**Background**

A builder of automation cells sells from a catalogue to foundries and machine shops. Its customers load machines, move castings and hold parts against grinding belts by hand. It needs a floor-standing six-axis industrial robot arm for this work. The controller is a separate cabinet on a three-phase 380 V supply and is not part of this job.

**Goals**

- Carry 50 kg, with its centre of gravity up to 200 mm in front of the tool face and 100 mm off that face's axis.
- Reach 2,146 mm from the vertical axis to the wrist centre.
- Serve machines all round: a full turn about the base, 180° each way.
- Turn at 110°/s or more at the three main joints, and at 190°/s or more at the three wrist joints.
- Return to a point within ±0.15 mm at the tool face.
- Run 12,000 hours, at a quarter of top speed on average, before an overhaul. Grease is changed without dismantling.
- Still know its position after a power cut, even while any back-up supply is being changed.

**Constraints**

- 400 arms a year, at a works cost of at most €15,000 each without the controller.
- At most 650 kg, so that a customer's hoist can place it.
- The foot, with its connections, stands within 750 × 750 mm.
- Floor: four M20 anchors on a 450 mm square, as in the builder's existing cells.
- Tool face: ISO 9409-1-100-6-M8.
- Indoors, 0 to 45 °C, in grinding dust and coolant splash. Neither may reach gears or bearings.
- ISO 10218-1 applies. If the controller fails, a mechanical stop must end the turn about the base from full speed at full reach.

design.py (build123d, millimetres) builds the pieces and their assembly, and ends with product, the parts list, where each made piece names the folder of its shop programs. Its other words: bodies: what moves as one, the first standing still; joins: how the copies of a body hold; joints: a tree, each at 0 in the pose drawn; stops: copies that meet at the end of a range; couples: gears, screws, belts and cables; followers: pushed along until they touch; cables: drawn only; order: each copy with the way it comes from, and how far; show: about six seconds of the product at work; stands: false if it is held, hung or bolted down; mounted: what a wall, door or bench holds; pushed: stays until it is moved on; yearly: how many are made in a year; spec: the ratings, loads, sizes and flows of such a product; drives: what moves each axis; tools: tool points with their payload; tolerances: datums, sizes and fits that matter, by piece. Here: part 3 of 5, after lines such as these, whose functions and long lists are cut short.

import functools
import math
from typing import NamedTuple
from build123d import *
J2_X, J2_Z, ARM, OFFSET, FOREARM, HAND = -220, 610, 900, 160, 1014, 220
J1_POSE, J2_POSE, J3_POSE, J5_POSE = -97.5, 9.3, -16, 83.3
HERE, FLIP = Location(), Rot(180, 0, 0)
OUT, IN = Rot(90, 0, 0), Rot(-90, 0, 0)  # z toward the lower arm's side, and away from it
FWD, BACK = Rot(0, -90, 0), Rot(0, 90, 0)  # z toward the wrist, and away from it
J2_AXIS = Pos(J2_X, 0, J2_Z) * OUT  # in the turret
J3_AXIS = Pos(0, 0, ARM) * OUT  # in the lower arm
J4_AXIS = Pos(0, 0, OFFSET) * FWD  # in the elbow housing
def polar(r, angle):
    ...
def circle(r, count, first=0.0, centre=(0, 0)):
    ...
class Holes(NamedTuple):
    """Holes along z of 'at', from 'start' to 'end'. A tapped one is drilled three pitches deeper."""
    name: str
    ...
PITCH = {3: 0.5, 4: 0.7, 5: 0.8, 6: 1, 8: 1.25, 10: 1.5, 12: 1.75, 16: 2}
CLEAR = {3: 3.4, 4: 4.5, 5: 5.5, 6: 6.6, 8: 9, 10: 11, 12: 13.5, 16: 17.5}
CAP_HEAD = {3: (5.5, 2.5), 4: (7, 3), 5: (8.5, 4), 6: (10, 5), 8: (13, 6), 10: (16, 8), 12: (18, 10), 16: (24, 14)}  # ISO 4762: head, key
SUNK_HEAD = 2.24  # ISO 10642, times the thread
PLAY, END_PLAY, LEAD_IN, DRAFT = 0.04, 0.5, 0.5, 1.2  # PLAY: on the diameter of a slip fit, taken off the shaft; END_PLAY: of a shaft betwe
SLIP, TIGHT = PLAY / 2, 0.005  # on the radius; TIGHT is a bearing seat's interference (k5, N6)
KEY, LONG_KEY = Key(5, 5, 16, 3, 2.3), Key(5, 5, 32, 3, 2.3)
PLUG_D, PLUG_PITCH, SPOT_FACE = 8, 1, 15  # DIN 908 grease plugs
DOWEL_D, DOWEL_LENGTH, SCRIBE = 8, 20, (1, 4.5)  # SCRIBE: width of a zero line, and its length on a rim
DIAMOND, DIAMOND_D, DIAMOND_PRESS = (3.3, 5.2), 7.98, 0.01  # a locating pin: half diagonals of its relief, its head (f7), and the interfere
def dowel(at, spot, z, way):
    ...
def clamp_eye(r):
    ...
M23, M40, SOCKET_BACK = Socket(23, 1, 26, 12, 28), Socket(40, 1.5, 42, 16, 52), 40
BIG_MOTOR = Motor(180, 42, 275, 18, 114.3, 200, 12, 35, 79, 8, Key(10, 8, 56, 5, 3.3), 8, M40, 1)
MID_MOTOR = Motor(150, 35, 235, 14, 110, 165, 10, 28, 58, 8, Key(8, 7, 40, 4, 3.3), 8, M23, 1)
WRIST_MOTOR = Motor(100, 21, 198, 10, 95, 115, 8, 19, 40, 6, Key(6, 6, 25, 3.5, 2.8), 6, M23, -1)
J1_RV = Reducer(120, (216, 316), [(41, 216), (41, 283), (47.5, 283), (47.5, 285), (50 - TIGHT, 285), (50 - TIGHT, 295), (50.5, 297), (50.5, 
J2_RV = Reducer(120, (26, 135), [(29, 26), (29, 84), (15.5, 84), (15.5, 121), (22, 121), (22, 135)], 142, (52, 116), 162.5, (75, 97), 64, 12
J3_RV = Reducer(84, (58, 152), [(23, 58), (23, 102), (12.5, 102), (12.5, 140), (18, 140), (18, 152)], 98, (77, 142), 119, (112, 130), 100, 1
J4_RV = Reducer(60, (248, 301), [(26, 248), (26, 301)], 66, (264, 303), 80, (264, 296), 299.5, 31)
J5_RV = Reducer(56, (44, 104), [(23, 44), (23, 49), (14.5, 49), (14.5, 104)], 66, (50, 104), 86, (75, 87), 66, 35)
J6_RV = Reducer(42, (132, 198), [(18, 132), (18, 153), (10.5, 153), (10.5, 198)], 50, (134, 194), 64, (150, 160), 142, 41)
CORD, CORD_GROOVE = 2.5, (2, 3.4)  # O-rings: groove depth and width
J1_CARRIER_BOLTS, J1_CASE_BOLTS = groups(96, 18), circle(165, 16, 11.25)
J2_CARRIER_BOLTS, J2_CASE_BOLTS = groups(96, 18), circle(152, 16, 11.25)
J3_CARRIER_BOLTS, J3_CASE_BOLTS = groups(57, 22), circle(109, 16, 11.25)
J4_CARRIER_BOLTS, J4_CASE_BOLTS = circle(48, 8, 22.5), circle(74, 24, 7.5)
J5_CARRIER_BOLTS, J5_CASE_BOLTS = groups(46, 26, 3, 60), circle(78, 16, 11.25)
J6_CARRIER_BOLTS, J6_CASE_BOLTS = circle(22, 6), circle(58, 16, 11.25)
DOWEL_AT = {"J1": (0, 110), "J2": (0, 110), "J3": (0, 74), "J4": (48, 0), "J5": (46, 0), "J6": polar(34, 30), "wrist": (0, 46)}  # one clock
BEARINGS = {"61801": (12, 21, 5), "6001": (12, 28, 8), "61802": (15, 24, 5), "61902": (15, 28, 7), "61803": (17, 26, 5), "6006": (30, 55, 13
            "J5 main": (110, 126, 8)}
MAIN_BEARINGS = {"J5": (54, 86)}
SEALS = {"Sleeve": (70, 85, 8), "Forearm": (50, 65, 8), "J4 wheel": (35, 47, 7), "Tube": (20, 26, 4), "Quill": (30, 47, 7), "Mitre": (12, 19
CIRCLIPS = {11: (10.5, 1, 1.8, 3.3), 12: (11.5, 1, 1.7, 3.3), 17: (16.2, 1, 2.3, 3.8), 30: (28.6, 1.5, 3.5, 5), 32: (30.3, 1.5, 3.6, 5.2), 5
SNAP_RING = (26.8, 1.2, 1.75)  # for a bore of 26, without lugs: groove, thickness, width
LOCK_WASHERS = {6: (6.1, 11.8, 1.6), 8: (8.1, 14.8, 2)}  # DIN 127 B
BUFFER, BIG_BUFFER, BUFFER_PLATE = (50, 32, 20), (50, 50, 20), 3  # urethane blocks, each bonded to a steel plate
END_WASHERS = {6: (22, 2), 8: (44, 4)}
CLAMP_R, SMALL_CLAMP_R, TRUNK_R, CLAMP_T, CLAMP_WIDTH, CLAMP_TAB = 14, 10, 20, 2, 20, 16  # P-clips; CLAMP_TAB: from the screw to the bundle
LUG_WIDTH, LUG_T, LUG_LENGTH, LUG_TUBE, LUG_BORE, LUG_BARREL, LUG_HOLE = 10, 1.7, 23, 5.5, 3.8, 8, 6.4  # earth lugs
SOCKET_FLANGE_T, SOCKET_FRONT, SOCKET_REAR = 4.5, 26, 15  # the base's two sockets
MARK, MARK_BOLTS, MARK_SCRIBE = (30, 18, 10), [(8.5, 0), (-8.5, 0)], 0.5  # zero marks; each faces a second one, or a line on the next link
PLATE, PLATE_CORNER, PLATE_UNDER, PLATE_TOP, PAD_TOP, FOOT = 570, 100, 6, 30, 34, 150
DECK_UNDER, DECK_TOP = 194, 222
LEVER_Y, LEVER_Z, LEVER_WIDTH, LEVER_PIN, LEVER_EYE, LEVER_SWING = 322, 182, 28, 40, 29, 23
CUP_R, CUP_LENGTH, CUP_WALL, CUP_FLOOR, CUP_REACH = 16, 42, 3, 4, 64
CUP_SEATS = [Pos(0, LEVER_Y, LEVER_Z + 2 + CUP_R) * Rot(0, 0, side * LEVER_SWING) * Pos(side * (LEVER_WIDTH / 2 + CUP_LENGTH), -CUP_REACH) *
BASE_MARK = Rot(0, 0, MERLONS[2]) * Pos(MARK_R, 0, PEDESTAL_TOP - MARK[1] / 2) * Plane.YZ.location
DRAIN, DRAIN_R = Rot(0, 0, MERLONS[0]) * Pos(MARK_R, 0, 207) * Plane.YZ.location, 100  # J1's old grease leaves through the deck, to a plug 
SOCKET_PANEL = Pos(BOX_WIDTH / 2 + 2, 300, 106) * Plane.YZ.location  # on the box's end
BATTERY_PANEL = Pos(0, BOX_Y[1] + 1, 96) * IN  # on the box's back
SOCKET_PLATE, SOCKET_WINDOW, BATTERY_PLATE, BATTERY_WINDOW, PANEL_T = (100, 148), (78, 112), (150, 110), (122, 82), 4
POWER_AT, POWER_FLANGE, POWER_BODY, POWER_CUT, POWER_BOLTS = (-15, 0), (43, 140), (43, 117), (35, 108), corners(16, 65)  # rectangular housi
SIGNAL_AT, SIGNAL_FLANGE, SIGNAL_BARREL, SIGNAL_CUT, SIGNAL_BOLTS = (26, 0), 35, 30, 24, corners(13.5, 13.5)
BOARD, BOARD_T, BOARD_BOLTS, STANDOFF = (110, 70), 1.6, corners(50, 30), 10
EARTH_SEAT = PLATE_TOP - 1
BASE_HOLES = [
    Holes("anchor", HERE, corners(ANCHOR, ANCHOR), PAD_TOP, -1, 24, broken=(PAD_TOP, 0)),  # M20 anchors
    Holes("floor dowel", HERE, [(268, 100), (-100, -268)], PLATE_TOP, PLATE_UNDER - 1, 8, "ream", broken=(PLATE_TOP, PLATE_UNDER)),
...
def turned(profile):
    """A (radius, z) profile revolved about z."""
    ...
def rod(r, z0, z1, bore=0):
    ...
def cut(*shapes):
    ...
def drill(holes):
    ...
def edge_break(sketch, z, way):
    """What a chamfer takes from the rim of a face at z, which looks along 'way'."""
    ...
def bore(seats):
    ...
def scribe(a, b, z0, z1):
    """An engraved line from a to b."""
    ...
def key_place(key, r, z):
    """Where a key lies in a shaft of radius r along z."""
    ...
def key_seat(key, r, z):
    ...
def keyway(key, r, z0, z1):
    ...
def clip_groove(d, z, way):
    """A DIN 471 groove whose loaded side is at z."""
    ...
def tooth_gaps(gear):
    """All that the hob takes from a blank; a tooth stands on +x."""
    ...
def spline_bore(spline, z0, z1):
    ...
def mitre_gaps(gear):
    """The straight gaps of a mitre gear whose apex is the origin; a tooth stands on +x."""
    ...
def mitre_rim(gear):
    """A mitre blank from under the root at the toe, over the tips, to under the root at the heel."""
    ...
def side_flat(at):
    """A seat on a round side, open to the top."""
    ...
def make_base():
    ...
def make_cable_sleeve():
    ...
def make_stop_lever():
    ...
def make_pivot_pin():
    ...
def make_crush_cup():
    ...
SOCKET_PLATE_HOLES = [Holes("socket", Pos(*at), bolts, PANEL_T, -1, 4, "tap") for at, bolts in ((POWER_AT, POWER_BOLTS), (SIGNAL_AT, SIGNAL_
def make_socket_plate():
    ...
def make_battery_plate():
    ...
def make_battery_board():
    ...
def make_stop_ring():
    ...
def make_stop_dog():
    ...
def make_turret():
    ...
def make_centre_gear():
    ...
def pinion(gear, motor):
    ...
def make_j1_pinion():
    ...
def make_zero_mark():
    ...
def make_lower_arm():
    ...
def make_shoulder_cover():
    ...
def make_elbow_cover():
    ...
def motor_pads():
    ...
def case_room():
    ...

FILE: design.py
@functools.cache
def elbow_casting():
    side = CASE_Z[1]
    with BuildPart() as casting:
        add(OUT * parted(outline(CASE_SIDE), *CASE_Z, CASE_EDGE))
        lug = Rot(0, 0, J3_STOP) * prism(block(J3_STOP_R[0] - 1, J3_STOP_R[1] + 1, -J3_STOP_WIDTH / 2 - 1, J3_STOP_WIDTH / 2 + 1, 4), side - 1, J3_STOP_Z, 3, DRAFT)
        add(OUT * blended(prism(outline(CHEEK), side - CHEEK_T, side), lug, 5))
        add(OUT * turned([(0, POT3_FACE), (POT3_R - 3, POT3_FACE), (POT3_R, POT3_FACE + 3), (POT3_R + 1, BOSS3_Z, 8), (BOSS3_R, BOSS3_Z, 6), (BOSS3_R, side + 1), (BOSS3_RING[0], side + 1), BOSS3_RING, (0, BOSS3_RING[1])]))
        add(OUT * prism(outline(BRIDGE), side - CHEEK_T + 1, BRIDGE_FACE))
        add(Plane.YZ.location * prism(outline([(-10, 68), (-BRIDGE_FACE - 1, 40), (-BRIDGE_FACE - 1, 68)]), -150, -104))  # gusset
        reach, half, angle = EAR
        add(OUT * Rot(0, 0, angle) * prism(outline([(120, -26), (reach + half, -half, 12), (reach + half, half, 12), (120, 26)]), side - CHEEK_T, side))
        x0, x1, z0, z1, face = J3_BRACKET
        add(OUT * prism(block(x0, x1, z0, z1, 4), side - CHEEK_T, face, 3))
        add(OUT * prism(block(x0 + 1, x1 - 1, z0 + 1, z1 + 24, 4), side - CHEEK_T + 1, side + 15, 3))
        add(OUT * prism(outline([(x0 + 2, z0 + 2), (-150, z0 - 26), (-150, 92), (-200, 92), (x0 + 2, z1 + 22)]), side - CHEEK_T + 2, side - 1))
        add(J4_AXIS * turned([(0, 186), (CASE_RING, 186, 4), (CASE_RING + 11, CASE_FACE - 6, 3), (CASE_RING, CASE_FACE), (0, CASE_FACE)]))
        add(J4_AXIS * prism(motor_pads(), GEAR_FLOOR - 1, MOTOR_FACE))
        add([J4_AXIS * prism(disc(10, spot), GEAR_FLOOR - 1, CASE_PORT_FACE) for spot in CASE_PORTS])
        length, width, top = TOP_RAIL
        add([prism(oblong(length, width, (-s, 0), 90), top - 10, top, 2) for s in TOP_RAILS])
        add([prism(block(-TOP_RAILS[0] - 10, -TOP_RAILS[1] + 12, y - 7, y + 7, 4), top - 10, top, 2) for y in TOP_RIMS])
        cut(case_room())
        cut(OUT * turned([(0, POT3_FLOOR), (89, POT3_FLOOR, 3), (91, BOSS3_RING[1] + 1), (0, BOSS3_RING[1] + 1)]))
    return casting.part


def make_elbow_housing():
    with BuildPart() as housing:
        add(elbow_casting())
        bore(ELBOW_SEATS)
        drill(ELBOW_HOLES)
    return housing.part


def make_nose():
    with BuildPart() as nose:
        add(turned(NOSE))
        cut(J4_MARK * prism(block(-25, 25, -MARK[1] / 2, MARK[1]), 0, 3))
        drill(NOSE_HOLES)
    return nose.part


def make_j4_pinion():
    return pinion(J4_PINION, WRIST_MOTOR)


def make_j5_pinion():
    return pinion(J5_PINION, WRIST_MOTOR)


def make_j6_pinion():
    return pinion(J6_PINION, WRIST_MOTOR)


def make_j4_wheel():
    with BuildPart() as wheel:
        add(turned(J4_WHEEL_BLANK))
        cut(*tooth_gaps(J4_WHEEL))
        drill(J4_WHEEL_HOLES)
    return wheel.part


def wheel_blank(gear, r, hub, end):
    """'end' is that of the hub, on either side of the teeth."""
    z0, z1 = min(gear.z0, end), max(gear.z1, end)
    return [(r + 0.3, z0), *[(hub, z0), (hub, gear.z0)] * (z0 < gear.z0), (gear.tip, gear.z0), (gear.tip, gear.z1), *[(hub, gear.z1), (hub, z1)] * (z1 > gear.z1), (r + 0.3, z1), (r, z1 - 0.3), (r, z0 + 0.3)]


def wheel(gear, r, hub, end, key=None):
    with BuildPart() as part:
        add(turned(wheel_blank(gear, r, hub, end)))
        cut(*tooth_gaps(gear))
        if key:
            cut(keyway(key, r, gear.z0, end))
    return part.part


J5_WHEEL_HUB, J6_WHEEL_HUB = (16, 23, J5_HUB_END), (8.5, 15, J6_HUB_END)  # bore radius, hub radius, end
SPUR_HUB, IDLER_HUB = (SMALL_SPLINE.minor, 8, REAR_SEAT[1]), (6 - 0.012, 0, IDLER.z1)  # the idler grips its needle cup (N6)


def make_j5_wheel():
    return wheel(J5_WHEEL, *J5_WHEEL_HUB, KEY)


def make_j6_wheel():
    return wheel(J6_WHEEL, *J6_WHEEL_HUB, KEY)


# ================================================================ forearm
def square_flange():
    return block(*[-SQUARE / 2, SQUARE / 2] * 2, SQUARE_CORNER)


@functools.cache
def forearm_casting():
    with BuildPart() as casting:
        add(turned(FOREARM_SKIN))
        add(prism(square_flange(), SQUARE_BACK, JOINT))
        length, width, depth = FOREARM_LUG
        add([FWD * prism(block(s - length / 2, s + length / 2, -width / 2, width / 2, 8), 44, depth, 3) for s in FOREARM_LUGS])
        cut(turned(FOREARM_ROOM))
    return casting.part


def make_forearm():
    with BuildPart() as forearm:
        add(forearm_casting())
        for rim, back, front in ((disc(FOREARM_FLANGE[0]), FOREARM_START, FOREARM_FLANGE[1]), (square_flange(), SQUARE_BACK, JOINT)):
            cut(edge_break(rim, back, -1), edge_break(rim, front, 1))
        cut(scribe(*J4_LINE), side_flat(FOREARM_PORT))
        bore(FOREARM_SEATS)
        drill(FOREARM_HOLES)
    return forearm.part


def chip_groove(spline, z):
    return rod(spline.tip + 0.4, z - CHIP_GROOVE, z)


def make_tube_shaft():
    with BuildPart() as tube:
        add(turned(TUBE))
        cut(clip_groove(32, J5_WHEEL.z0, -1), key_seat(KEY, 16, TUBE_KEY))
        cut(chip_groove(QUILL_SPLINE, TUBE_SOCKET[0]), spline_bore(QUILL_SPLINE, *TUBE_SOCKET))
        cut(rod(SNAP_RING[0] / 2, PILOT_CLIP - SNAP_RING[1] - 0.1, PILOT_CLIP))
        bore([SNAP_RING_LEAD])
    return tube.part


def make_inner_shaft():
    with BuildPart() as shaft:
        add(turned(INNER_SHAFT))
        cut(clip_groove(17, J6_WHEEL.z0, -1), key_seat(KEY, 8.5, SHAFT_KEY))
        cut(chip_groove(SMALL_SPLINE, SHAFT_SOCKET[0]), spline_bore(SMALL_SPLINE, *SHAFT_SOCKET))
    return shaft.part


# ================================================================ wrist
def wrist_room():
    with BuildPart() as room:
        add(IN * turned([(0, -30), (30, -30, 4), (30, QUILL_ROOM - 1), (0, QUILL_ROOM - 1)]))
        add(BACK * rod(QUILL_ROOM, 0, QUILL_LAND[1]))
    return room.part


@functools.cache
def wrist_casting():
    with BuildPart() as casting:
        add(IN * turned(WRIST_BOSS))
        add(BACK * turned(WRIST_NECK))
        cut(*[BACK * Rot(0, 0, 90 * k) * prism(block(27, 90, 27, 90, 16), 130, WRIST_FACE) for k in range(4)])
        back, half = FOREARM - SQUARE_FRONT, SQUARE / 2 + 2  # the flange's back is drafted both ways from the parting
        add(BACK * prism(square_flange(), 0, WRIST_FACE) & OUT * prism(outline([(back - 0.6, 0), (back + 0.6, -half), (WRIST_FACE, -half), (WRIST_FACE, half), (back + 0.6, half)]), -half, half))
        add(IN * prism(outline([(x, -z, *r) for x, z, *r in NECK_LUG]), *NECK_LUG_Y))
        add(FLIP * prism(disc(10, (NECK_PORT[0], 0)), QUILL_ROOM, NECK_PORT[1], draft=3))
        add(J5_MARK * prism(block(-17, 17, -10, 10, 5), -42, 0))
        cut(wrist_room())
    return casting.part


def make_wrist_body():
    with BuildPart() as body:
        add(wrist_casting())
        bore(WRIST_SEATS)
        drill(WRIST_HOLES)
    return body.part


def oval(r):
    return oblong(CROSS + 2 * r, 2 * r, (0, -CROSS / 2), 90)


def fork_room():
    with BuildPart() as room:
        add(OUT * Pos(0, -CROSS) * turned([(0, -FORK_ROOM), (FORK_ROOM, -FORK_ROOM, TUNNEL[3] - 4), (FORK_ROOM, 29), (0, 29)]))
        add(FLIP * rod(FORK_ROOM - 0.5, CROSS, CROSS + 28))
    return room.part


@functools.cache
def swing_casting():
    half, (top, bottom), (ring, ring_in, ring_out) = FORK_BLOCK / 2, FORK_BLOCK_Z, FORK_RING
    with BuildPart() as casting:
        side = [(half - 1.4, -FORK_BLOCK_Y[1], 22), (half, 0), (half - 1.4, -FORK_BLOCK_Y[0], 22)]  # drafted both ways from the parting
        add(FLIP * prism(outline(side + [(-x, *rest) for x, *rest in side[::-1]]), bottom, top, 4))
        add(FORK_PORT * rod(7, -11, 0))
        cut(Plane.YZ.location * prism(outline([(0, -bottom), (80, 1.5 - bottom), (80, -bottom - 5), (-80, -bottom - 5), (-80, 1.5 - bottom)]), -half, half))
        x0, x1, y0, y1, depth = FORK_RECESS
        cut(*[FLIP * prism(block(side * x0, side * x1, -y1, -y0, 5), top, top + depth, draft=10) for side in (1, -1)])
        add(FLIP * turned([(0, top + 10), (half - 2, top + 10), (half - 2, bottom - 8), (FORK_BOSS_R, bottom), (FORK_BOSS_R, J6_RV.flange[0]), (0, J6_RV.flange[0])]))
        with BuildSketch() as web:
            Circle(ring + 0.5)
            add(outline([polar(ring + 0.5, 20), (half - 4, top + 12), (4 - half, top + 12), polar(ring + 0.5, 160)]))
        add(IN * prism(web.sketch, ring_in + RING_STEP[1], ring_out, draft=1, root=4))
        add(IN * prism(disc(RING_STEP[0]), ring_in + RING_STEP[1], ring_in, draft=20))
        add(OUT * prism(oval(FORK_R + 0.5), *FORK_CHEEK, draft=1, root=6))
        add(OUT * prism(oval(FORK_R + 0.5) & block(-half, half, -bottom, -top - 6), FORK_CHEEK[0], FORK_CHEEK[0] + 7))
        add(OUT * prism(disc(CHEEK_LIP[0]), FORK_CHEEK[0] + 1, CHEEK_LIP[1], 1.5, 5))
        r, foot, end, dome = TUNNEL  # over the lower cross shaft
        add(OUT * prism(outline([(-foot, 2 - bottom), (foot, 2 - bottom), (r - 1, r - CROSS, dome + 2), (1 - r, r - CROSS, dome + 2)]), 50, -end, dome))
        add(OUT * prism(outline([(-20, -43.5, 8), (-42, -66, 8), (-48, -top - 3), (48, -top - 3), (42, -66, 8), (20, -43.5, 8)]), FORK_CHEEK[0] + 7, 45, 3))
        add(FLIP * prism(block(-COLLAR_LUG[0], COLLAR_LUG[0], 55, COLLAR_LUG[1] + MARK[2], 3), bottom - 4, J6_RV.flange[0]))
        cut(fork_room())
    return casting.part


def make_swing_housing():
    with BuildPart() as housing:
        add(swing_casting())
        cut(OUT * prism(oval(OVAL_ROOM), GEAR_BAY, FORK_CHEEK[1]), IN * scribe(*J5_LINE))
        bore(FORK_SEATS)
        drill(FORK_HOLES)
    return housing.part


def cartridge(name):
    (flange, journal), (width, floor) = CARTRIDGES[name], GREASE_WAY
    with BuildPart() as part:
        add(turned(cartridge_profile(flange, journal)))
        if not journal:
            cut(prism(block(floor, CARTRIDGE_R + 1, -width / 2, width / 2), FRONT_SEAT[1], flange[1]))
        drill(cartridge_holes(flange))
    return part.part


def make_trunnion():
    return cartridge("Trunnion")


def make_cross_cartridge():
    return cartridge("Cross cartridge")


def make_upright_cartridge():
    return cartridge("Upright cartridge")


def make_pilot_sleeve():
    return turned(SPACER)


def make_quill_spacer():
    return turned(QUILL_SPACER)


def spline_end(spline, neck):
    """A shaft's profile from the neck behind its spline to its end."""
    r = spline.root - 0.1
    return [(r, neck), (r, spline.z0), (spline.tip, spline.z0), (spline.tip, spline.z1 - spline.module), (spline.r, spline.z1)]


def small_mitre_blank():
    rim, shoulder, neck = mitre_rim(SMALL_MITRE), SMALL_BEARINGS[0] - SHIM, REAR_SEAT[1] - 0.2
    return [(0, rim[0][1]), *rim, (8, rim[3][1]), (8, shoulder), (6 + TIGHT, shoulder), (6 + TIGHT, neck - 0.3), (5.7, neck), *spline_end(SMALL_SPLINE, neck), (0, SMALL_END)]


def make_mitre_shaft():
    with BuildPart() as shaft:
        add(turned(small_mitre_blank()))
        cut(*mitre_gaps(SMALL_MITRE))
        cut(*tooth_gaps(SMALL_SPLINE))
        cut(clip_groove(11, SMALL_GEAR[1], 1), clip_groove(12, THIN_CLIP, 1))
    return shaft.part


def big_mitre_head():
    """The dished head, in which the small mitres turn."""
    rim = mitre_rim(BIG_MITRE)
    return [(sum(rim[0]) - SMALL_BEARINGS[0], SMALL_BEARINGS[0]), *rim[1:]]


def quill_blank():
    (dish, *head), shoulder, rear, back = big_mitre_head(), FRONT_SEAT[1], REAR_SEAT[0], QUILL_BEARINGS[0] - SHIM
    return [(SMALL_SEAT, sum(dish) - SMALL_SEAT), *head, (18.5, head[-1][1]), (18.5, back), (15 + TIGHT, back), (15 + TIGHT, QUILL_NECK - 1), (QUILL_SPLINE.tip, QUILL_NECK), *spline_end(QUILL_SPLINE, QUILL_NECK),
            (11, QUILL_END), (11, THIN_CLIP + LEAD_IN), (THIN_SEAT, THIN_CLIP), (THIN_SEAT, rear), (MITRE_SEAL_SEAT + 0.2, rear), (MITRE_SEAL_SEAT, MITRE_SEAL_END), (MITRE_SEAL_SEAT, MITRE_SEAL_Z),
            (QUILL_BORE, MITRE_SEAL_Z), (QUILL_BORE, shoulder + 1), (SMALL_SHOULDER, shoulder + 1), (SMALL_SHOULDER, shoulder), (SMALL_SEAT, shoulder)]


def make_mitre_quill():
    with BuildPart() as quill:
        add(turned(quill_blank()))
        cut(*mitre_gaps(BIG_MITRE))
        cut(clip_groove(30, QUILL_CLIP, 1), *tooth_gaps(QUILL_SPLINE))
    return quill.part


def mitre_wheel_blank():
    head, back, end = big_mitre_head(), WHEEL_BEARING - SHIM, COVER_BEARING + 5
    return [(0, head[0][1]), *head, (18.5, head[-1][1]), (18.5, back), (15 + TIGHT, back), (15 + TIGHT, WHEEL_SHOULDER - LEAD_IN), (14.5, WHEEL_SHOULDER), (8.5 - SLIP / 2, WHEEL_SHOULDER),
            (8.5 - SLIP / 2, COVER_BEARING - LEAD_IN), (8.2, COVER_BEARING), (7.5 + TIGHT, COVER_BEARING), (7.5 + TIGHT, end - LEAD_IN), (7, end), (0, end)]


def make_mitre_wheel():
    with BuildPart() as part:
        add(turned(mitre_wheel_blank()))
        cut(*mitre_gaps(BIG_MITRE))
        cut(clip_groove(30, J5_RV.carrier[0], 1), clip_groove(17, WHEEL_CLIP, 1), key_seat(LONG_KEY, 8.5, WHEEL_KEY))
    return part.part


def make_spur_gear():
    with BuildPart() as gear:
        add(wheel(SPUR, *SPUR_HUB))
        cut(spline_bore(SMALL_SPLINE, SPUR_HUB[2], SPUR.z1))
    return gear.part


def make_idler():
    return wheel(IDLER, *IDLER_HUB)


def make_oval_cover():
    with BuildPart() as cover:
        add(prism(oval(OVAL_R), FORK_CHEEK[1], OVAL_TOP))
        chamfer(cover.edges().group_by(Axis.Z)[-1], OVAL_EDGE)
        cut(prism(oval(OVAL_ROOM), FORK_CHEEK[1], OVAL_LEDGE), *[prism(disc(r, centre), OVAL_LEDGE, floor) for r, centre, floor in OVAL_POCKETS])
        cut(*[scribe(*line) for line in OVAL_LINES])
        drill(OVAL_HOLES)
    return cover.part

def make_round_cover():
    with BuildPart() as cover:
        add(turned(DOME))
        with PolarLocations(0, len(J5_CASE_BOLTS), 11.25):
            add(prism(oblong(SCALLOP + 20, SCALLOP, (math.hypot(*J5_CASE_BOLTS[0]) + 10, 0)), DOME_SEAT, DOME_RIM + 1), mode=Mode.SUBTRACT)
        drill(DOME_HOLES)
    return cover.part


def collar_sketch(eight_sided):
    half, reach = COLLAR_LUG
    with BuildSketch() as sketch:
        if eight_sided:
            RegularPolygon(COLLAR_FLATS / 2, 8, major_radius=False, rotation=22.5)
        else:
            Circle(COLLAR_R)
        add(block(-half, half, 0, reach))
        fillet([v for v in sketch.vertices() if abs(abs(v.X) - half) < 0.01 and v.Y < reach - 1], 6.5)
    return sketch.sketch


def make_collar():
    with BuildPart() as collar:
        add(prism(collar_sketch(True), *COLLAR_Z[:2]))
        add(prism(collar_sketch(False), *COLLAR_Z[1:]))
        bore(COLLAR_SEATS)
        drill(COLLAR_HOLES)
    return collar.part


def make_tool_flange():
    with BuildPart() as flange:
        add(turned(TOOL_FLANGE))
        cut(scribe(*J6_LINE))
        drill(FLANGE_HOLES)
    return flange.part


# ================================================================ bought units
def motor_socket(motor, side):
    return motor.power if side > 0 else M23


def socket_place(motor, side):
    """The root of an angle socket's barrel; z is the way it faces. The power socket is on side 1, the encoder's on side -1."""
    half = motor_socket(motor, side).block / 2
    middle = Pos(motor.frame / 2 + motor_socket(motor, side).plug / 2 + 2, side * (half + 6), SOCKET_BACK - motor.length)
    return middle * (HERE if motor.plugs > 0 else FLIP) * Pos(0, 0, half)


def rotor_profile(motor, gap):
    collar, core, back = motor.shaft / 2 + 3 + gap, round(0.27 * motor.frame) + gap, round(0.7 * motor.length)
    return [(0, -motor.length + 20 - gap), (collar, -motor.length + 20 - gap), (collar, -back - gap), (core, -back - gap), (core, gap - 25), (collar, gap - 25), (collar, motor.shoulder), (0, motor.shoulder)]


@functools.cache
def make_motor(motor):
    half, bolts = motor.frame / 2, circle(motor.bolt_circle / 2, 4, 45)
    with BuildPart() as housing:
        with BuildSketch() as fluted:
            with BuildLine():
                flute = ThreePointArc((half, half - motor.flute), polar(motor.bolt_circle / 2 - CAP_HEAD[motor.screw][0] / 2 - 1, 45), (half - motor.flute, half), mode=Mode.PRIVATE)
                flat = Line((half, motor.flute - half), (half, half - motor.flute), mode=Mode.PRIVATE)
                add([Rot(0, 0, 90 * k) * edge for k in range(4) for edge in (flute, flat)])
            make_face()
        add(prism(fluted.sketch, -motor.length, -motor.flange))
        add(prism(block(-half, half, -half, half, motor.frame / 8), -motor.flange, 0))
        add(rod(motor.pilot / 2 - SLIP, 0, 3))
        for side in (1, -1):
            at, socket = socket_place(motor, side), motor_socket(motor, side)
            r, foot = socket.block / 2, -socket.plug / 2 - 3
            add(at * prism(outline([(foot, -r), (r, -r, r - 1), (r, r, r - 1), (foot, r)]), 0, -socket.block, 4))
            add(at * rod(socket.d / 2, 0, socket.neck))
        cut(turned(rotor_profile(motor, 0.05)), *[Pos(*spot) * rod(CLEAR[motor.screw] / 2, -motor.flange, 0) for spot in bolts])
    return housing.part


def shaft_end_hole(motor):
    return Holes("end screw", HERE, [(0, 0)], motor.shaft_length, motor.shaft_length - 2.75 * motor.end_screw, motor.end_screw, "tap")


@functools.cache
def make_rotor(motor):
    r, key = motor.shaft / 2 - SLIP / 2, motor.key
    with BuildPart() as rotor:
        add(turned(rotor_profile(motor, 0)))
        add(turned([(0, motor.shoulder), (r, motor.shoulder), (r, motor.shaft_length - 1), (r - 1, motor.shaft_length), (0, motor.shaft_length)]))
        add(key_place(key, r, (motor.shoulder + motor.shaft_length) / 2) * prism(oblong(key.length, key.width - SLIP), 0, key.height))
        drill([shaft_end_hole(motor)])
    return rotor.part


@functools.cache
def make_motor_plug(socket):
    r, grip = socket.d / 2, socket.neck - 2
    return turned([(r, 0), (r + 2, 0), (r + 2, grip + 3), (r, grip + 4), (r, socket.plug - 5), (r - 3, socket.plug), (0, socket.plug), (0, grip), (r, grip)])


def pin_ring(rv, gap):
    """The ring of pins, between the two main bearings that carry the carrier."""
    z0, z1 = rv.case
    return rod(rv.hub + 1, z0 + (z1 - z0) / 3 - gap, z1 - (z1 - z0) / 3 + gap, rv.hub - 2 - gap)


CASE_HOLES = {
    "J1": [Holes("case", HERE, J1_CASE_BOLTS, J1_RV.flange[0], J1_RV.flange[1] + 1, CLEAR[12])],
    "J2": [Holes("case", HERE, J2_CASE_BOLTS, J2_RV.flange[0], J2_RV.flange[1] + 1, CLEAR[12])],
    "J3": [Holes("case", HERE, J3_CASE_BOLTS, J3_RV.flange[0], J3_RV.flange[1] + 1, CLEAR[10])],
    "J4": [Holes("case", HERE, J4_CASE_BOLTS, J4_RV.flange[1], J4_RV.flange[1] - 16, 6, "tap")],
    "J5": [Holes("case", HERE, J5_CASE_BOLTS, J5_RV.flange[0], J5_RV.flange[1] + 1, CLEAR[6])],
    "J6": [Holes("case", HERE, J6_CASE_BOLTS, J6_RV.flange[0], J6_RV.flange[1] + 1, CLEAR[6])],
}
CARRIER_HOLES = {
    "J1": [Holes("carrier", HERE, J1_CARRIER_BOLTS, J1_RV.carrier[0], J1_RV.carrier[0] + 32, 16, "tap"), Holes("crank", HERE, circle(DRAIN_R, 3, 30), *J1_RV.carrier, 24)],  # grease passes along the cranks
    "J2": [Holes("carrier", HERE, J2_CARRIER_BOLTS, J2_RV.carrier[1], J2_RV.carrier[1] - 30, 16, "tap")],
    "J3": [Holes("carrier", HERE, J3_CARRIER_BOLTS, J3_RV.carrier[1], J3_RV.carrier[1] - 22, 12, "tap")],
    "J4": [Holes("carrier", HERE, J4_CARRIER_BOLTS, J4_RV.carrier[0], J4_RV.carrier[0] + 20, 10, "tap")],
    "J5": [Holes("carrier", HERE, J5_CARRIER_BOLTS, J5_RV.carrier[1], J5_RV.carrier[0] - 1, CLEAR[10], head=(17, 10))],
    "J6": [Holes("carrier", HERE, J6_CARRIER_BOLTS, J6_RV.carrier[1], J6_RV.carrier[1] - 23, 10, "tap")],
}
for axis, holes in CARRIER_HOLES.items():
    holes.append(dowel(HERE, DOWEL_AT[axis], *((J5_RV.carrier[0], 1) if axis == "J5" else (holes[0].start, holes[0].way))))
INPUT_HOLES = {"J1": [Holes("sun", HERE, SUN_BOLTS, SUN_TOP, SUN_TOP - 12, 6, "tap")], "J4": [Holes("sun", HERE, J4_SUN_BOLTS, J4_SUN, J4_SUN + 12, 5, "tap")]}
INPUT_KEYS = {"J2": BIG_MOTOR.key, "J3": MID_MOTOR.key, "J5": LONG_KEY}
INPUTS = {"J1": J1_INPUT, "J2": J2_INPUT, "J3": J3_INPUT, "J4": J4_INPUT, "J5": J5_INPUT, "J6": J6_INPUT}
REDUCERS = {"J1": J1_RV, "J2": J2_RV, "J3": J3_RV, "J4": J4_RV, "J5": J5_RV, "J6": J6_RV}


def make_reducer_case(axis):
    rv, (depth, width) = REDUCERS[axis], CORD_GROOVE
    with BuildPart() as case:
        add(rod(rv.body - SLIP, *rv.case, rv.hub + 0.05))
        add(rod(rv.rim, *rv.flange, rv.body - 1))
        add(pin_ring(rv, 0))
        cut(rod(rv.body, rv.seal - width / 2, rv.seal + width / 2, rv.body - depth))
        for z in MAIN_BEARINGS.get(axis, ()):
            _, outside, wide = BEARINGS[f"{axis} main"]
            cut(rod(outside / 2 - TIGHT, z, z + wide), rod(outside / 2 - 2.5, z - END_PLAY, z + wide + END_PLAY))
        drill(CASE_HOLES[axis])
    return case.part


def make_reducer_carrier(axis):
    rv = REDUCERS[axis]
    with BuildPart() as carrier:
        add(turned([*rv.bore, (rv.hub - SLIP, rv.carrier[1]), (rv.hub - SLIP, rv.carrier[0])]))
        cut(pin_ring(rv, 0.05))
        for z in MAIN_BEARINGS.get(axis, ()):
            inside, _, wide = BEARINGS[f"{axis} main"]
            cut(rod(rv.hub, z, z + wide, inside / 2 + TIGHT))
        drill(CARRIER_HOLES[axis])
    return carrier.part


def make_reducer_input(axis):
    profile = INPUTS[axis]
    with BuildPart() as shaft:
        add(turned(profile))
        drill(INPUT_HOLES.get(axis, []))
        if axis in INPUT_KEYS:
            cut(keyway(INPUT_KEYS[axis], *profile[0], profile[-1][1]))
        if axis == "J4":
            cut(clip_groove(50, NOSE_CLIP, 1))
        if axis == "J6":
            cut(spline_bore(SMALL_SPLINE, profile[0][1], profile[-1][1]))
    return shaft.part


def make_o_ring(rv):
    with BuildPart() as ring:
        Torus(rv.body - CORD_GROOVE[0] + CORD / 2, CORD / 2)
    return ring.part


@functools.cache
def make_bearing_ring(size, outer):
    inside, outside, width = BEARINGS[size]
    r0, r1 = inside / 2, outside / 2
    race, land = r0 + 0.32 * (r1 - r0), r1 - 0.28 * (r1 - r0)
    if outer:
        return turned([(race + 0.02, 0.3), (land, 0.3), (land, 0), (r1, 0, 0.3), (r1, width, 0.3), (land, width), (land, width - 0.3), (race + 0.02, width - 0.3)])
    return turned([(r0, 0, 0.3), (race, 0), (race, width), (r0, width, 0.3)])


NEEDLE_BORE, NEEDLE_OD, NEEDLE_L, NEEDLE, NEEDLES, NEEDLE_WALL = 8, 12, 10, 1.5, 15, 0.5  # HK0810


def make_needle_cup():
    with BuildPart() as cup:
        Cylinder(NEEDLE_OD / 2, NEEDLE_L)
        fillet(cup.edges().filter_by(GeomType.CIRCLE), 0.8 * NEEDLE_WALL)
        Cylinder(NEEDLE_OD / 2 - NEEDLE_WALL, NEEDLE_L - 2 * NEEDLE_WALL, mode=Mode.SUBTRACT)
        Cylinder(NEEDLE_BORE / 2 + 0.2 * NEEDLE, NEEDLE_L, mode=Mode.SUBTRACT)  # the lips keep the cage in
    return Pos(0, 0, NEEDLE_L / 2) * cup.part


def make_needles():
    middle, room = (NEEDLE_BORE + NEEDLE) / 2, NEEDLE_L - 2 * NEEDLE_WALL
    with BuildPart() as needles:
        Cylinder(middle + 0.25 * NEEDLE, room - 0.2)  # the cage
        Cylinder(middle - 0.2 * NEEDLE, room, mode=Mode.SUBTRACT)
        with PolarLocations(middle, NEEDLES):
            Cylinder(NEEDLE / 2 - 0.01, room - 0.4 * NEEDLE - 0.6)
    return Pos(0, 0, NEEDLE_L / 2) * needles.part


def make_shaft_seal(name):
    """Its lip looks toward z = 0."""
    shaft, outside, width = SEALS[name]
    r, out, wall = shaft / 2, outside / 2, (outside - shaft) / 8
    return turned([(out, 0), (out, width), (r + wall, width), (r + 0.8 * wall, width - wall), (r, 0.3 * width), (r + wall, 0.3), (r + 1.6 * wall, 0.3), (r + 1.6 * wall, width - wall), (out - wall, width - wall), (out - wall, 0)])


# ================================================================ fasteners and fittings
def hexagon_socket(key, top, depth):
    with BuildSketch() as sketch:
        RegularPolygon(key / 2, 6, major_radius=False)
    return prism(sketch.sketch, top - depth, top)


def shank(d, length):
    tip = 0.6 * PITCH[d]
    return [(0, -length), (d / 2 - tip, -length), (d / 2, tip - length)]


@functools.cache
def make_cap_screw(d, length):
    head, key = CAP_HEAD[d]
    with BuildPart() as screw:
        add(turned([*shank(d, length), (d / 2, 0), (head / 2, 0), (head / 2, 0.9 * d), (head / 2 - 0.09 * d, d), (0, d)]))
        cut(hexagon_socket(key, d, 0.55 * d))
    return screw.part


@functools.cache
def make_sunk_screw(d, length):
    head = SUNK_HEAD * d
    with BuildPart() as screw:
        add(turned([*shank(d, length), (d / 2, (d - head) / 2), (head / 2, 0), (0, 0)]))
        cut(hexagon_socket(CAP_HEAD[d - 1][1], 0, 0.44 * d))
    return screw.part


@functools.cache
def make_dowel(d, length, press=TIGHT):
    r = d / 2 + press
    return turned([(0, 0), (r - 0.4, 0), (r, 1.6), (r, length, 0.6), (0, length)])


@functools.cache
def make_diamond_pin():
    """Its free half bears on two lands only, across the line to the pilot, so that pilot and pin don't fight."""
    with BuildPart() as pin:
        add(make_dowel(DOWEL_D, DOWEL_LENGTH, DIAMOND_PRESS))
        with BuildSketch():
            Circle(DOWEL_D)
            add(outline([(DIAMOND[0], 0), (0, DIAMOND[1]), (-DIAMOND[0], 0), (0, -DIAMOND[1])]) & disc(DIAMOND_D / 2), mode=Mode.SUBTRACT)
        extrude(amount=DOWEL_LENGTH / 2, mode=Mode.SUBTRACT)
    return pin.part


@functools.cache
def make_washer(inside, outside, thickness):
    return rod(outside / 2, 0, thickness, inside / 2)


@functools.cache
def make_key(key):
    return prism(oblong(key.length, key.width), 0, key.height)


@functools.cache
def make_circlip(d):
    groove, thickness, width, lug = CIRCLIPS[d]
    r = groove / 2
    with BuildPart() as ring:
        with BuildSketch():
            add(disc(r + 0.8 * width, (0, 0.2 * width)))
            add(block(-1.5 * lug, 1.5 * lug, -r - lug, -0.6 * r))
            Circle(r + lug, mode=Mode.INTERSECT)
            Circle(r, mode=Mode.SUBTRACT)
            add(block(-lug / 2, lug / 2, -2 * r, 0), mode=Mode.SUBTRACT)
            with Locations(*[(side * lug, -math.sqrt((r + lug / 2) ** 2 - lug**2)) for side in (1, -1)]):
                Circle(lug / 4, mode=Mode.SUBTRACT)
        extrude(amount=thickness)
    return ring.part


def make_snap_ring():
    groove, thickness, width = SNAP_RING
    with BuildPart() as ring:
        add(rod(groove / 2, 0, thickness, groove / 2 - width))
        cut(prism(block(0, groove, -2, 2), 0, thickness))
    return ring.part


@functools.cache
def make_grease_plug():
    with BuildPart() as plug:
        add(turned([*shank(PLUG_D, 8), (PLUG_D / 2, 0), (6, 0), (6, 2.5), (5.5, 3), (0, 3)]))
        cut(hexagon_socket(4, 3, 4))
    return plug.part


@functools.cache
def make_buffer(size):
    """Its screw sits deep in the urethane, on the plate."""
    with BuildPart() as buffer:
        add(prism(block(-size[0] / 2, size[0] / 2, -size[1] / 2, size[1] / 2, 2), 0, size[2], 1.5))
        drill([Holes("screw", HERE, [(0, 0)], size[2], -1, CLEAR[8], head=(14, size[2] - BUFFER_PLATE))])
    return buffer.part


@functools.cache
def make_grommet():
    return turned([(CLAMP_R + 0.3, -10, 2), (PORT_R, -10), (PORT_R, 0), (PORT_R + 3, 0), (PORT_R + 3, 3, 1.5), (CLAMP_R + 0.3, 3, 2)])


@functools.cache
def make_harness_clamp(r):
    with BuildPart() as clamp:
        with BuildSketch() as band:
            add(disc(r + CLAMP_T, clamp_eye(r)))
            add(block(-10, r + CLAMP_TAB, 0, CLAMP_T))
            add(disc(r, clamp_eye(r)), mode=Mode.SUBTRACT)
        add(OUT * prism(band.sketch, -CLAMP_WIDTH / 2, CLAMP_WIDTH / 2))
        cut(rod(CLEAR[8] / 2, 0, CLAMP_T))
    return clamp.part


@functools.cache
def make_earth_lug():
    half, end = LUG_WIDTH / 2, LUG_LENGTH - LUG_WIDTH / 2
    tube = Pos(0, 0, LUG_TUBE / 2) * BACK
    with BuildPart() as lug:
        add(prism(outline([(-half, -half, half - 0.5), (half, -half), (end - LUG_BARREL + 1, -1.5), (end - LUG_BARREL + 1, 1.5), (half, half), (-half, half, half - 0.5)]), 0, LUG_T))
        add(tube * rod(LUG_TUBE / 2 - 0.01, end - LUG_BARREL - 1, end))
        cut(rod(LUG_HOLE / 2, 0, LUG_T), tube * rod(LUG_BORE / 2, end - LUG_BARREL + 1, end))
    return lug.part


def make_power_socket():
    (w, h), (inner_w, inner_h) = POWER_BODY, POWER_CUT
    with BuildPart() as part:
        add(prism(block(-POWER_FLANGE[0] / 2, POWER_FLANGE[0] / 2, -POWER_FLANGE[1] / 2, POWER_FLANGE[1] / 2, 4), 0, SOCKET_FLANGE_T))
        add(prism(block(-w / 2, w / 2, -h / 2, h / 2, 5), 0, SOCKET_FRONT))
        insert = block(0.5 - inner_w / 2, inner_w / 2 - 0.5, 0.5 - inner_h / 2, inner_h / 2 - 0.5, 3)
        add(prism(insert, -SOCKET_REAR, 0))
        cut(prism(insert, 8, SOCKET_FRONT), *[Pos(*spot) * rod(CLEAR[4] / 2, 0, SOCKET_FLANGE_T) for spot in POWER_BOLTS])
    return part.part


def make_signal_socket():
    r = SIGNAL_BARREL / 2
    with BuildPart() as part:
        add(prism(block(*[-SIGNAL_FLANGE / 2, SIGNAL_FLANGE / 2] * 2, 4), 0, SOCKET_FLANGE_T))
        add([rod(r, 0, SOCKET_FRONT), rod(SIGNAL_CUT / 2 - 0.25, -SOCKET_REAR, 0)])
        cut(rod(r - 2, 8, SOCKET_FRONT, r - 4), *[Pos(*spot) * rod(CLEAR[4] / 2, 0, SOCKET_FLANGE_T) for spot in SIGNAL_BOLTS])
    return part.part


AT_BASE = Rot(0, 0, -J1_POSE - 90)
AT_SHOULDER = Pos(J2_X, 0, J2_Z) * Rot(0, J2_POSE, 0)
AT_ELBOW = AT_SHOULDER * Pos(0, 0, ARM) * Rot(0, J3_POSE, 0)
AT_FOREARM = AT_ELBOW * J4_AXIS
AT_WRIST = AT_ELBOW * Pos(-FOREARM, 0, OFFSET)
AT_HAND = AT_WRIST * Rot(0, 90 - J5_POSE, 0)
AT_FLANGE = AT_HAND * FLIP
AT_LEVER = AT_BASE * Pos(0, LEVER_Y, LEVER_Z)
AT_BOARD = AT_BASE * BATTERY_PANEL * Pos(0, 0, PANEL_T - STANDOFF) * FLIP
AT_COVER = AT_SHOULDER * OUT * Pos(0, 0, HUB2_LEDGE)
CASE_AT = {"J1": HERE, "J2": J2_AXIS, "J3": AT_ELBOW * OUT, "J4": AT_FOREARM, "J5": AT_HAND * IN, "J6": AT_FLANGE}
CARRIER_AT = {"J1": AT_BASE, "J2": AT_SHOULDER * OUT, "J3": AT_SHOULDER * J3_AXIS, "J4": AT_FOREARM, "J5": AT_WRIST * IN, "J6": AT_FLANGE}
MOTORS = {"J1": BIG_MOTOR, "J2": BIG_MOTOR, "J3": MID_MOTOR, "J4": WRIST_MOTOR, "J5": WRIST_MOTOR, "J6": WRIST_MOTOR}
FLANGE_AT = {"J1": Pos(*STAND_AT, STAND_TOP) * FLIP, "J2": J2_AXIS * Pos(0, 0, POT_FACE) * Rot(0, 0, -90), "J3": AT_ELBOW * OUT * Pos(0, 0, POT3_FACE),
             **{axis: AT_FOREARM * Pos(x, y, MOTOR_FACE) * Rot(0, 0, math.copysign(90, y)) for axis, (x, y) in MOTOR_AT.items()}}


def spur_phase(gear, mate, mate_phase, toward):
    """How far a gear is turned to mesh with its mate, from which it lies 'toward' (x, y)."""
    angle = math.degrees(math.atan2(toward[1], toward[0]))
    return angle + 180 + 180 / gear.teeth + (angle - mate_phase) * mate.teeth / gear.teeth


def mitre_phase(gear, meets_at, mate_phase, mate_meets_at):
    return meets_at + 180 / gear.teeth - mate_phase + mate_meets_at


ROTOR_AT = {"J1": FLANGE_AT["J1"] * Rot(0, 0, -spur_phase(J1_PINION, CENTRE_GEAR, 0, STAND_AT)), "J2": J2_AXIS * Pos(0, 0, POT_FACE), "J3": FLANGE_AT["J3"],
            **{axis: AT_FOREARM * Pos(*MOTOR_AT[axis], MOTOR_FACE) * Rot(0, 0, spur_phase(small, large, 0, MOTOR_AT[axis])) for axis, (large, small, _) in STAGES.items()}}
UPPER_PHASE = mitre_phase(SMALL_MITRE, 90 - J5_POSE, 180, -90)
IDLER_PHASE = spur_phase(IDLER, SPUR, UPPER_PHASE, IDLER_AT)
LOWER_PHASE = spur_phase(SPUR, IDLER, IDLER_PHASE, (-IDLER_AT[0], -CROSS / 2))
AT_QUILL = AT_WRIST * BACK * Rot(0, 0, 180)
AT_MITRE_WHEEL = AT_WRIST * IN * Rot(0, 0, mitre_phase(BIG_MITRE, 0, 180, 90))
AT_UPPER = AT_HAND * OUT * Rot(0, 0, UPPER_PHASE)
AT_IDLER = AT_HAND * OUT * Pos(*IDLER_AT) * Rot(0, 0, IDLER_PHASE)
AT_LOWER = AT_HAND * OUT * Pos(0, -CROSS) * Rot(0, 0, LOWER_PHASE)
AT_UPRIGHT = AT_FLANGE * Pos(0, 0, CROSS) * Rot(0, 0, mitre_phase(SMALL_MITRE, 90, LOWER_PHASE, -90))
CARTRIDGE_AT = {"Trunnion": AT_WRIST * OUT, "Cross cartridge": AT_HAND * OUT * Pos(0, -CROSS), "Upright cartridge": AT_FLANGE * Pos(0, 0, CROSS)}
INPUT_AT = {"J1": HERE, "J2": J2_AXIS, "J3": AT_ELBOW * OUT, "J4": AT_FOREARM, "J5": AT_MITRE_WHEEL, "J6": AT_UPRIGHT}


def up(at, z):
    return at * Pos(0, 0, z)


def row(at, spots, z, way=1):
    """Places for heads that lie at z and look along 'way'."""
    return [at * Pos(*spot, z) * (HERE if way > 0 else FLIP) for spot in spots]


def mouths(at, holes, name, lift=0):
    """Places over the mouths of the holes of that name."""
    return [place for h in holes if name in h.name for place in row(at * h.at, h.spots, h.start - h.way * lift, -h.way)]


def pin_place(at, spot, z):
    """Its x points away from the axis."""
    return at * Pos(*spot, z) * Rot(0, 0, math.degrees(math.atan2(spot[1], spot[0])))


def motor_screws(axis):
    return row(FLANGE_AT[axis], circle(MOTORS[axis].bolt_circle / 2, 4, 45), -MOTORS[axis].flange, -1)


def shaft_end(axis, lift=0):
    return up(ROTOR_AT[axis], MOTORS[axis].shaft_length + 1 + lift)


WRIST_AXES = list(STAGES)
MARKS = [AT_BASE * BASE_MARK, RING_MARK, J2_MARK, AT_FOREARM * J4_MARK, AT_WRIST * J5_MARK, AT_FLANGE * J6_MARK]
CLAMPS = [AT_ELBOW * OUT * Rot(0, 0, EAR[2]) * Pos(EAR[0], 0, CASE_Z[1] - CHEEK_T) * FLIP,
          *[mouths(AT_BASE, BASE_HOLES, "cable clamp", lift)[0] * Rot(0, 0, angle) for lift, angle in ((0, -90), (CLAMP_T, 90))],
          *[at * Rot(0, 0, -90 * side) for at, side in zip(mouths(AT_SHOULDER, ARM_HOLES, "cable clamp"), POST_SIDES)]]  # elbow, two on one screw in the base, and the arm's two posts
SMALL_CLAMPS = [Pos(*spot, DISC_TOP) * Rot(0, 0, angle) for spot, angle in DISC_CLAMPS]
LUGS = [mouths(AT_BASE, BASE_HOLES, "bonding")[0] * Rot(0, 0, -90), *mouths(AT_SHOULDER, ARM_HOLES, "bonding")]
EARTH_STUD = mouths(AT_BASE, BASE_HOLES, "earth", EARTH_SEAT - PLATE_TOP)[0]
PORTS = [AT_SHOULDER * Pos(face, -y, z) * BACK for z, y, face in ARM_PORTS]
CUPS, BUFFERS = [AT_BASE * seat for seat in CUP_SEATS], [AT_SHOULDER * seat for seat in J3_BUFFER_SEATS]

GREASE_PLUGS = [*mouths(HERE, TURRET_HOLES, "grease"), *mouths(AT_SHOULDER, ARM_HOLES, "grease"), *mouths(AT_ELBOW, ELBOW_HOLES, "grease"), *mouths(AT_HAND * IN, DOME_HOLES, "grease", DOME_PORT - DOME_TOP),
                *mouths(AT_HAND, FORK_HOLES, "grease"), *mouths(AT_HAND * OUT, OVAL_HOLES, "grease"), *mouths(AT_WRIST, WRIST_HOLES, "grease", -NECK_PORT[2]), *mouths(AT_FLANGE, FLANGE_HOLES, "grease", -FLANGE_HOLES[2].head[1]),
                *mouths(AT_BASE, BASE_HOLES, "grease"), *mouths(AT_FOREARM, FOREARM_HOLES, "grease")]
MOTOR_PLUGS = {side: [up(FLANGE_AT[axis] * socket_place(motor, side), 2) for axis, motor in MOTORS.items()] for side in (1, -1)}
PLUGS = {"Main power plug": MOTOR_PLUGS[1][:2], "Power plug": MOTOR_PLUGS[1][2:], "Encoder plug": MOTOR_PLUGS[-1]}
SOCKETS = [AT_BASE * SOCKET_PANEL * Pos(*at, PANEL_T) for at in (POWER_AT, SIGNAL_AT)]
SMALL_BEARING_PLACES = [up(AT_QUILL, FRONT_SEAT[0]), *[up(at, z) for at in CARTRIDGE_AT.values() for z in SMALL_BEARINGS]]
SMALL_SHAFTS = [AT_QUILL, AT_UPPER, AT_LOWER, AT_UPRIGHT]
DOWELS = [*[pin_place(CARRIER_AT[axis], pin.spots[0], pin.start) * (HERE if pin.way > 0 else FLIP) for axis, (*_, pin) in CARRIER_HOLES.items()], pin_place(AT_FOREARM, DOWEL_AT["wrist"], JOINT)]  # their middles; z leaves the piece that grips them
KEEPER = (5.3, 15, 1)  # ISO 7093 washers, which reach over the rim of the J4 wheel's seal
# Cap screws are class 12.9. The earth screws have lock washers, on bare metal; all others are set with medium thread lock, which also seals those whose holes open into grease.
# In aluminium they are tightened as class 8.8. Flat joints round grease take liquid sealant.
CAP_SCREWS = {  # thread, length, places
    "J1 carrier screw": (16, 50, row(AT_BASE, J1_CARRIER_BOLTS, DECK_UNDER, -1)),
    "Sleeve screw": (6, 18, mouths(AT_BASE, SLEEVE_HOLES, "flange")),
    "Panel screw": (5, 10, mouths(AT_BASE, BASE_HOLES, "plate", PANEL_T)),
    "Socket screw": (4, 8, mouths(AT_BASE * SOCKET_PANEL, SOCKET_PLATE_HOLES, "socket", SOCKET_FLANGE_T)),
    "Board screw": (3, 6, row(AT_BOARD, BOARD_BOLTS, BOARD_T)),
    "Earth screw": (8, 16, [up(EARTH_STUD, 1.6 + LOCK_WASHERS[8][2])]),
    "Pivot screw": (8, 16, [up(AT_LEVER, PIVOT_TOP + END_WASHERS[8][1])]),
    "Cup screw": (8, 16, [up(at, CUP_FLOOR) for at in CUPS]),
    "Dog screw": (10, 25, mouths(HERE, [DOG_HOLES], "screws", -DOG_HOLES.head[1])),
    "Buffer screw": (8, 16, [up(at, BUFFER_PLATE) for at in (*BUFFERS, *J2_BUFFER_SEATS)]),
    "J1 case screw": (12, 60, mouths(HERE, RING_HOLES, "case", -RING_HOLES[0].head[1])),
    "Centre gear screw": (6, 25, mouths(HERE, CENTRE_GEAR_HOLES, "sun", -CENTRE_GEAR_HOLES[0].head[1])),
    "J1 screw with thread lock": (8, 25, [shaft_end("J1", END_WASHERS[8][1])]),
    "Main motor screw": (12, 35, motor_screws("J1") + motor_screws("J2")),
    "J2 case screw": (12, 50, row(J2_AXIS, J2_CASE_BOLTS, J2_RV.flange[1])),
    "Input screw": (8, 60, [up(INPUT_AT[axis], INPUTS[axis][4][1]) for axis in ("J2", "J3")]),
    "J2 carrier screw": (16, 50, row(CARRIER_AT["J2"], J2_CARRIER_BOLTS, HUB2_WEB)),
    "J3 carrier screw": (12, 35, row(CARRIER_AT["J3"], J3_CARRIER_BOLTS, HUB3_WEB)),
    "J3 case screw": (10, 35, row(CASE_AT["J3"], J3_CASE_BOLTS, J3_RV.flange[1])),
    "J3 motor screw": (10, 30, motor_screws("J3")),
    "Wrist motor screw": (8, 25, [place for axis in WRIST_AXES for place in motor_screws(axis)]),
    "Pinion screw with thread lock": (6, 16, [shaft_end(axis, END_WASHERS[6][1]) for axis in WRIST_AXES]),
    "Nose screw": (6, 35, mouths(AT_FOREARM, NOSE_HOLES, "housing", -NOSE_HOLES[0].head[1])),
    "J4 carrier screw": (10, 35, row(AT_FOREARM, J4_CARRIER_BOLTS, NOSE_WALL, -1)),
    "J4 wheel screw": (5, 30, mouths(AT_FOREARM, J4_WHEEL_HOLES, "sun", KEEPER[2])),
    "J4 case screw": (6, 30, row(AT_FOREARM, J4_CASE_BOLTS, FOREARM_FLANGE[1])),
    "Wrist screw": (12, 50, row(AT_FOREARM, SQUARE_BOLTS, SQUARE_BACK - WRIST_WASHER[2], -1)),
    "J5 carrier screw": (10, 65, mouths(CARRIER_AT["J5"], CARRIER_HOLES["J5"], "carrier", -CARRIER_HOLES["J5"][0].head[1])),
    "J5 case screw": (6, 35, mouths(CASE_AT["J5"], DOME_HOLES, "rim")),
    "Trunnion screw": (4, 30, row(CARTRIDGE_AT["Trunnion"], CARTRIDGE_BOLTS, TRUNNION_FLANGE[1])),
    "Cartridge screw": (4, 16, row(CARTRIDGE_AT["Cross cartridge"], CARTRIDGE_BOLTS, CROSS_FLANGE[1]) + row(CARTRIDGE_AT["Upright cartridge"], CARTRIDGE_BOLTS, UPRIGHT_FLANGE[1])),
    "J6 case screw": (6, 30, mouths(AT_FLANGE, COLLAR_HOLES, "case", -COLLAR_HOLES[0].head[1])),
    "Flange screw": (10, 25, mouths(AT_FLANGE, FLANGE_HOLES, "carrier", -FLANGE_HOLES[0].head[1])),
    "Mark screw": (4, 12, [place for at in MARKS for place in mouths(at, MARK_HOLES, "screws", -MARK_HOLES[0].head[1])]),
    "Clamp screw": (8, 16, [up(at, CLAMP_T) for at in (TRUNK_CLAMP, CLAMPS[0], CLAMPS[2], *SMALL_CLAMPS, *CLAMPS[3:])]),
    "Bonding screw": (6, 12, [up(at, LUG_T + LOCK_WASHERS[6][2]) for at in LUGS]),
}
SUNK_SCREWS = {
    "Shoulder cover screw": (5, 16, mouths(AT_COVER, COVER2_HOLES, "rim")),
    "Elbow cover screw": (4, 20, mouths(CARRIER_AT["J3"], COVER3_HOLES, "rim")),
    "Oval cover screw": (4, 20, mouths(AT_HAND * OUT, OVAL_HOLES, "rim")),
}


def screws(name):
    d, length, places = {**CAP_SCREWS, **SUNK_SCREWS}[name]
    return [place * (make_cap_screw if name in CAP_SCREWS else make_sunk_screw)(d, length) for place in places]


if __name__ == "__main__":
    mark, mitre_shaft, spur_gear, standoff = make_zero_mark(), make_mitre_shaft(), make_spur_gear(), rod(2.1, 0, STANDOFF, 1.5)
    assembly = Compound(children=[
        AT_BASE * make_base(),  # Base-1
        AT_BASE * make_cable_sleeve(),  # Cable sleeve-1
        AT_LEVER * Rot(0, 0, -90) * make_stop_lever(),  # Stop lever-1
        AT_LEVER * make_pivot_pin(),  # Pivot pin-1
        *[place * make_crush_cup() for place in CUPS],  # Crush cup
        AT_BASE * SOCKET_PANEL * make_socket_plate(),  # Socket plate-1
        SOCKETS[0] * make_power_socket(),  # Power socket-1
        SOCKETS[1] * make_signal_socket(),  # Signal socket-1
        AT_BASE * BATTERY_PANEL * make_battery_plate(),  # Battery plate-1
        *[place * standoff for place in row(AT_BOARD, BOARD_BOLTS, -STANDOFF)],  # Standoff
        AT_BOARD * make_battery_board(),  # Battery board-1
        EARTH_STUD * make_washer(8.4, 16, 1.6),  # Earth washer-1
        up(EARTH_STUD, 1.6) * make_washer(*LOCK_WASHERS[8]),  # Earth lock washer-1
        *[up(at, LUG_T) * make_washer(*LOCK_WASHERS[6]) for at in LUGS],  # Lug lock washer
        make_turret(),  # Turret-1
        make_stop_ring(),  # Stop ring-1
        make_stop_dog(),  # Stop dog-1
        make_centre_gear(),  # Centre gear-1
        ROTOR_AT["J1"] * make_j1_pinion(),  # J1 pinion-1
        *[place * make_washer(CLEAR[8], *END_WASHERS[8]) for place in (shaft_end("J1"), up(AT_LEVER, PIVOT_TOP))],  # End washer
        *[up(HERE, z) * make_bearing_ring("61816", False) for z in CENTRE_BEARINGS],  # Centre bearing inner
        *[up(HERE, z) * make_bearing_ring("61816", True) for z in CENTRE_BEARINGS],  # Centre bearing outer
        up(HERE, SLEEVE_SEAL_Z) * make_shaft_seal("Sleeve"),  # Sleeve seal-1
        AT_SHOULDER * make_lower_arm(),  # Lower arm-1
        AT_COVER * make_shoulder_cover(),  # Shoulder cover-1
        CARRIER_AT["J3"] * make_elbow_cover(),  # Elbow cover-1
        AT_ELBOW * make_elbow_housing(),  # Elbow housing-1
        AT_FOREARM * make_nose(),  # Nose-1
        *[up(AT_FOREARM, z) * make_bearing_ring("61810", False) for z in NOSE_BEARINGS],  # Nose bearing inner
        *[up(AT_FOREARM, z) * make_bearing_ring("61810", True) for z in NOSE_BEARINGS],  # Nose bearing outer
        ROTOR_AT["J4"] * make_j4_pinion(),  # J4 pinion-1
        ROTOR_AT["J5"] * make_j5_pinion(),  # J5 pinion-1
        ROTOR_AT["J6"] * make_j6_pinion(),  # J6 pinion-1
        *[shaft_end(axis) * make_washer(CLEAR[6], *END_WASHERS[6]) for axis in WRIST_AXES],  # Wrist end washer
        AT_FOREARM * make_j4_wheel(),  # J4 wheel-1
        up(AT_FOREARM, J4_WEB) * make_shaft_seal("J4 wheel"),  # J4 wheel seal-1
        *[place * make_washer(*KEEPER) for place in mouths(AT_FOREARM, J4_WHEEL_HOLES, "sun")],  # Keeper washer
        AT_FOREARM * make_j5_wheel(),  # J5 wheel-1
        AT_FOREARM * make_j6_wheel(),  # J6 wheel-1
        AT_FOREARM * make_tube_shaft(),  # Tube shaft-1
        up(AT_FOREARM, TUBE_SEAL_Z) * make_shaft_seal("Tube"),  # Tube seal-1
        AT_FOREARM * make_inner_shaft(),  # Inner shaft-1
        *[up(AT_FOREARM, z) * make_bearing_ring("61807", False) for z in (TUBE_BEARING, FRONT_BEARING)],  # Tube bearing inner
        *[up(AT_FOREARM, z) * make_bearing_ring("61807", True) for z in (TUBE_BEARING, FRONT_BEARING)],  # Tube bearing outer
        up(AT_FOREARM, PILOT_BEARING) * make_bearing_ring("61803", False),  # Pilot bearing inner-1
        up(AT_FOREARM, PILOT_BEARING) * make_bearing_ring("61803", True),  # Pilot bearing outer-1
        up(AT_FOREARM, PILOT_CLIP) * FLIP * make_snap_ring(),  # Snap ring-1
        up(AT_FOREARM, TAIL_BEARING) * make_bearing_ring("61902", False),  # Tail bearing inner-1
        up(AT_FOREARM, TAIL_BEARING) * make_bearing_ring("61902", True),  # Tail bearing outer-1
        AT_FOREARM * make_forearm(),  # Forearm-1
        up(AT_FOREARM, FOREARM_SEAL_Z) * make_shaft_seal("Forearm"),  # Forearm seal-1
        *[place * make_washer(*WRIST_WASHER) for place in row(AT_FOREARM, SQUARE_BOLTS, SQUARE_BACK, -1)],  # Wrist washer
        AT_WRIST * make_wrist_body(),  # Wrist body-1
        AT_WRIST * BACK * make_pilot_sleeve(),  # Pilot sleeve-1
        up(AT_QUILL, QUILL_SEAL_Z) * make_shaft_seal("Quill"),  # Quill seal-1
        AT_QUILL * make_mitre_quill(),  # Mitre quill-1
        up(AT_QUILL, MITRE_SEAL_Z) * make_shaft_seal("Mitre"),  # Mitre seal-1
        AT_MITRE_WHEEL * make_mitre_wheel(),  # Mitre wheel-1
        *[up(AT_QUILL, z) * make_bearing_ring("6006", False) for z in QUILL_BEARINGS],  # Quill bearing inner
        *[up(AT_QUILL, z) * make_bearing_ring("6006", True) for z in QUILL_BEARINGS],  # Quill bearing outer
        AT_QUILL * make_quill_spacer(),  # Quill spacer-1
        up(AT_MITRE_WHEEL, WHEEL_BEARING) * make_bearing_ring("6006", False),  # Wheel bearing inner-1
        up(AT_MITRE_WHEEL, WHEEL_BEARING) * make_bearing_ring("6006", True),  # Wheel bearing outer-1
        up(AT_MITRE_WHEEL, COVER_BEARING) * make_bearing_ring("61802", False),  # Cover bearing inner-1
        up(AT_MITRE_WHEEL, COVER_BEARING) * make_bearing_ring("61802", True),  # Cover bearing outer-1
        *[up(at, z - SHIM) * make_washer(30.1, 42, SHIM) for at, z in ((AT_QUILL, QUILL_BEARINGS[0]), (AT_MITRE_WHEEL, WHEEL_BEARING))],  # Big mitre shim
        *[up(at, SMALL_BEARINGS[0] - SHIM) * make_washer(12.06, 18, SHIM) for at in SMALL_SHAFTS],  # Mitre shim
        CARTRIDGE_AT["Trunnion"] * make_trunnion(),  # Trunnion-1
        CARTRIDGE_AT["Cross cartridge"] * make_cross_cartridge(),  # Cross cartridge-1
        CARTRIDGE_AT["Upright cartridge"] * make_upright_cartridge(),  # Upright cartridge-1
        *[at * mitre_shaft for at in SMALL_SHAFTS],  # Mitre shaft
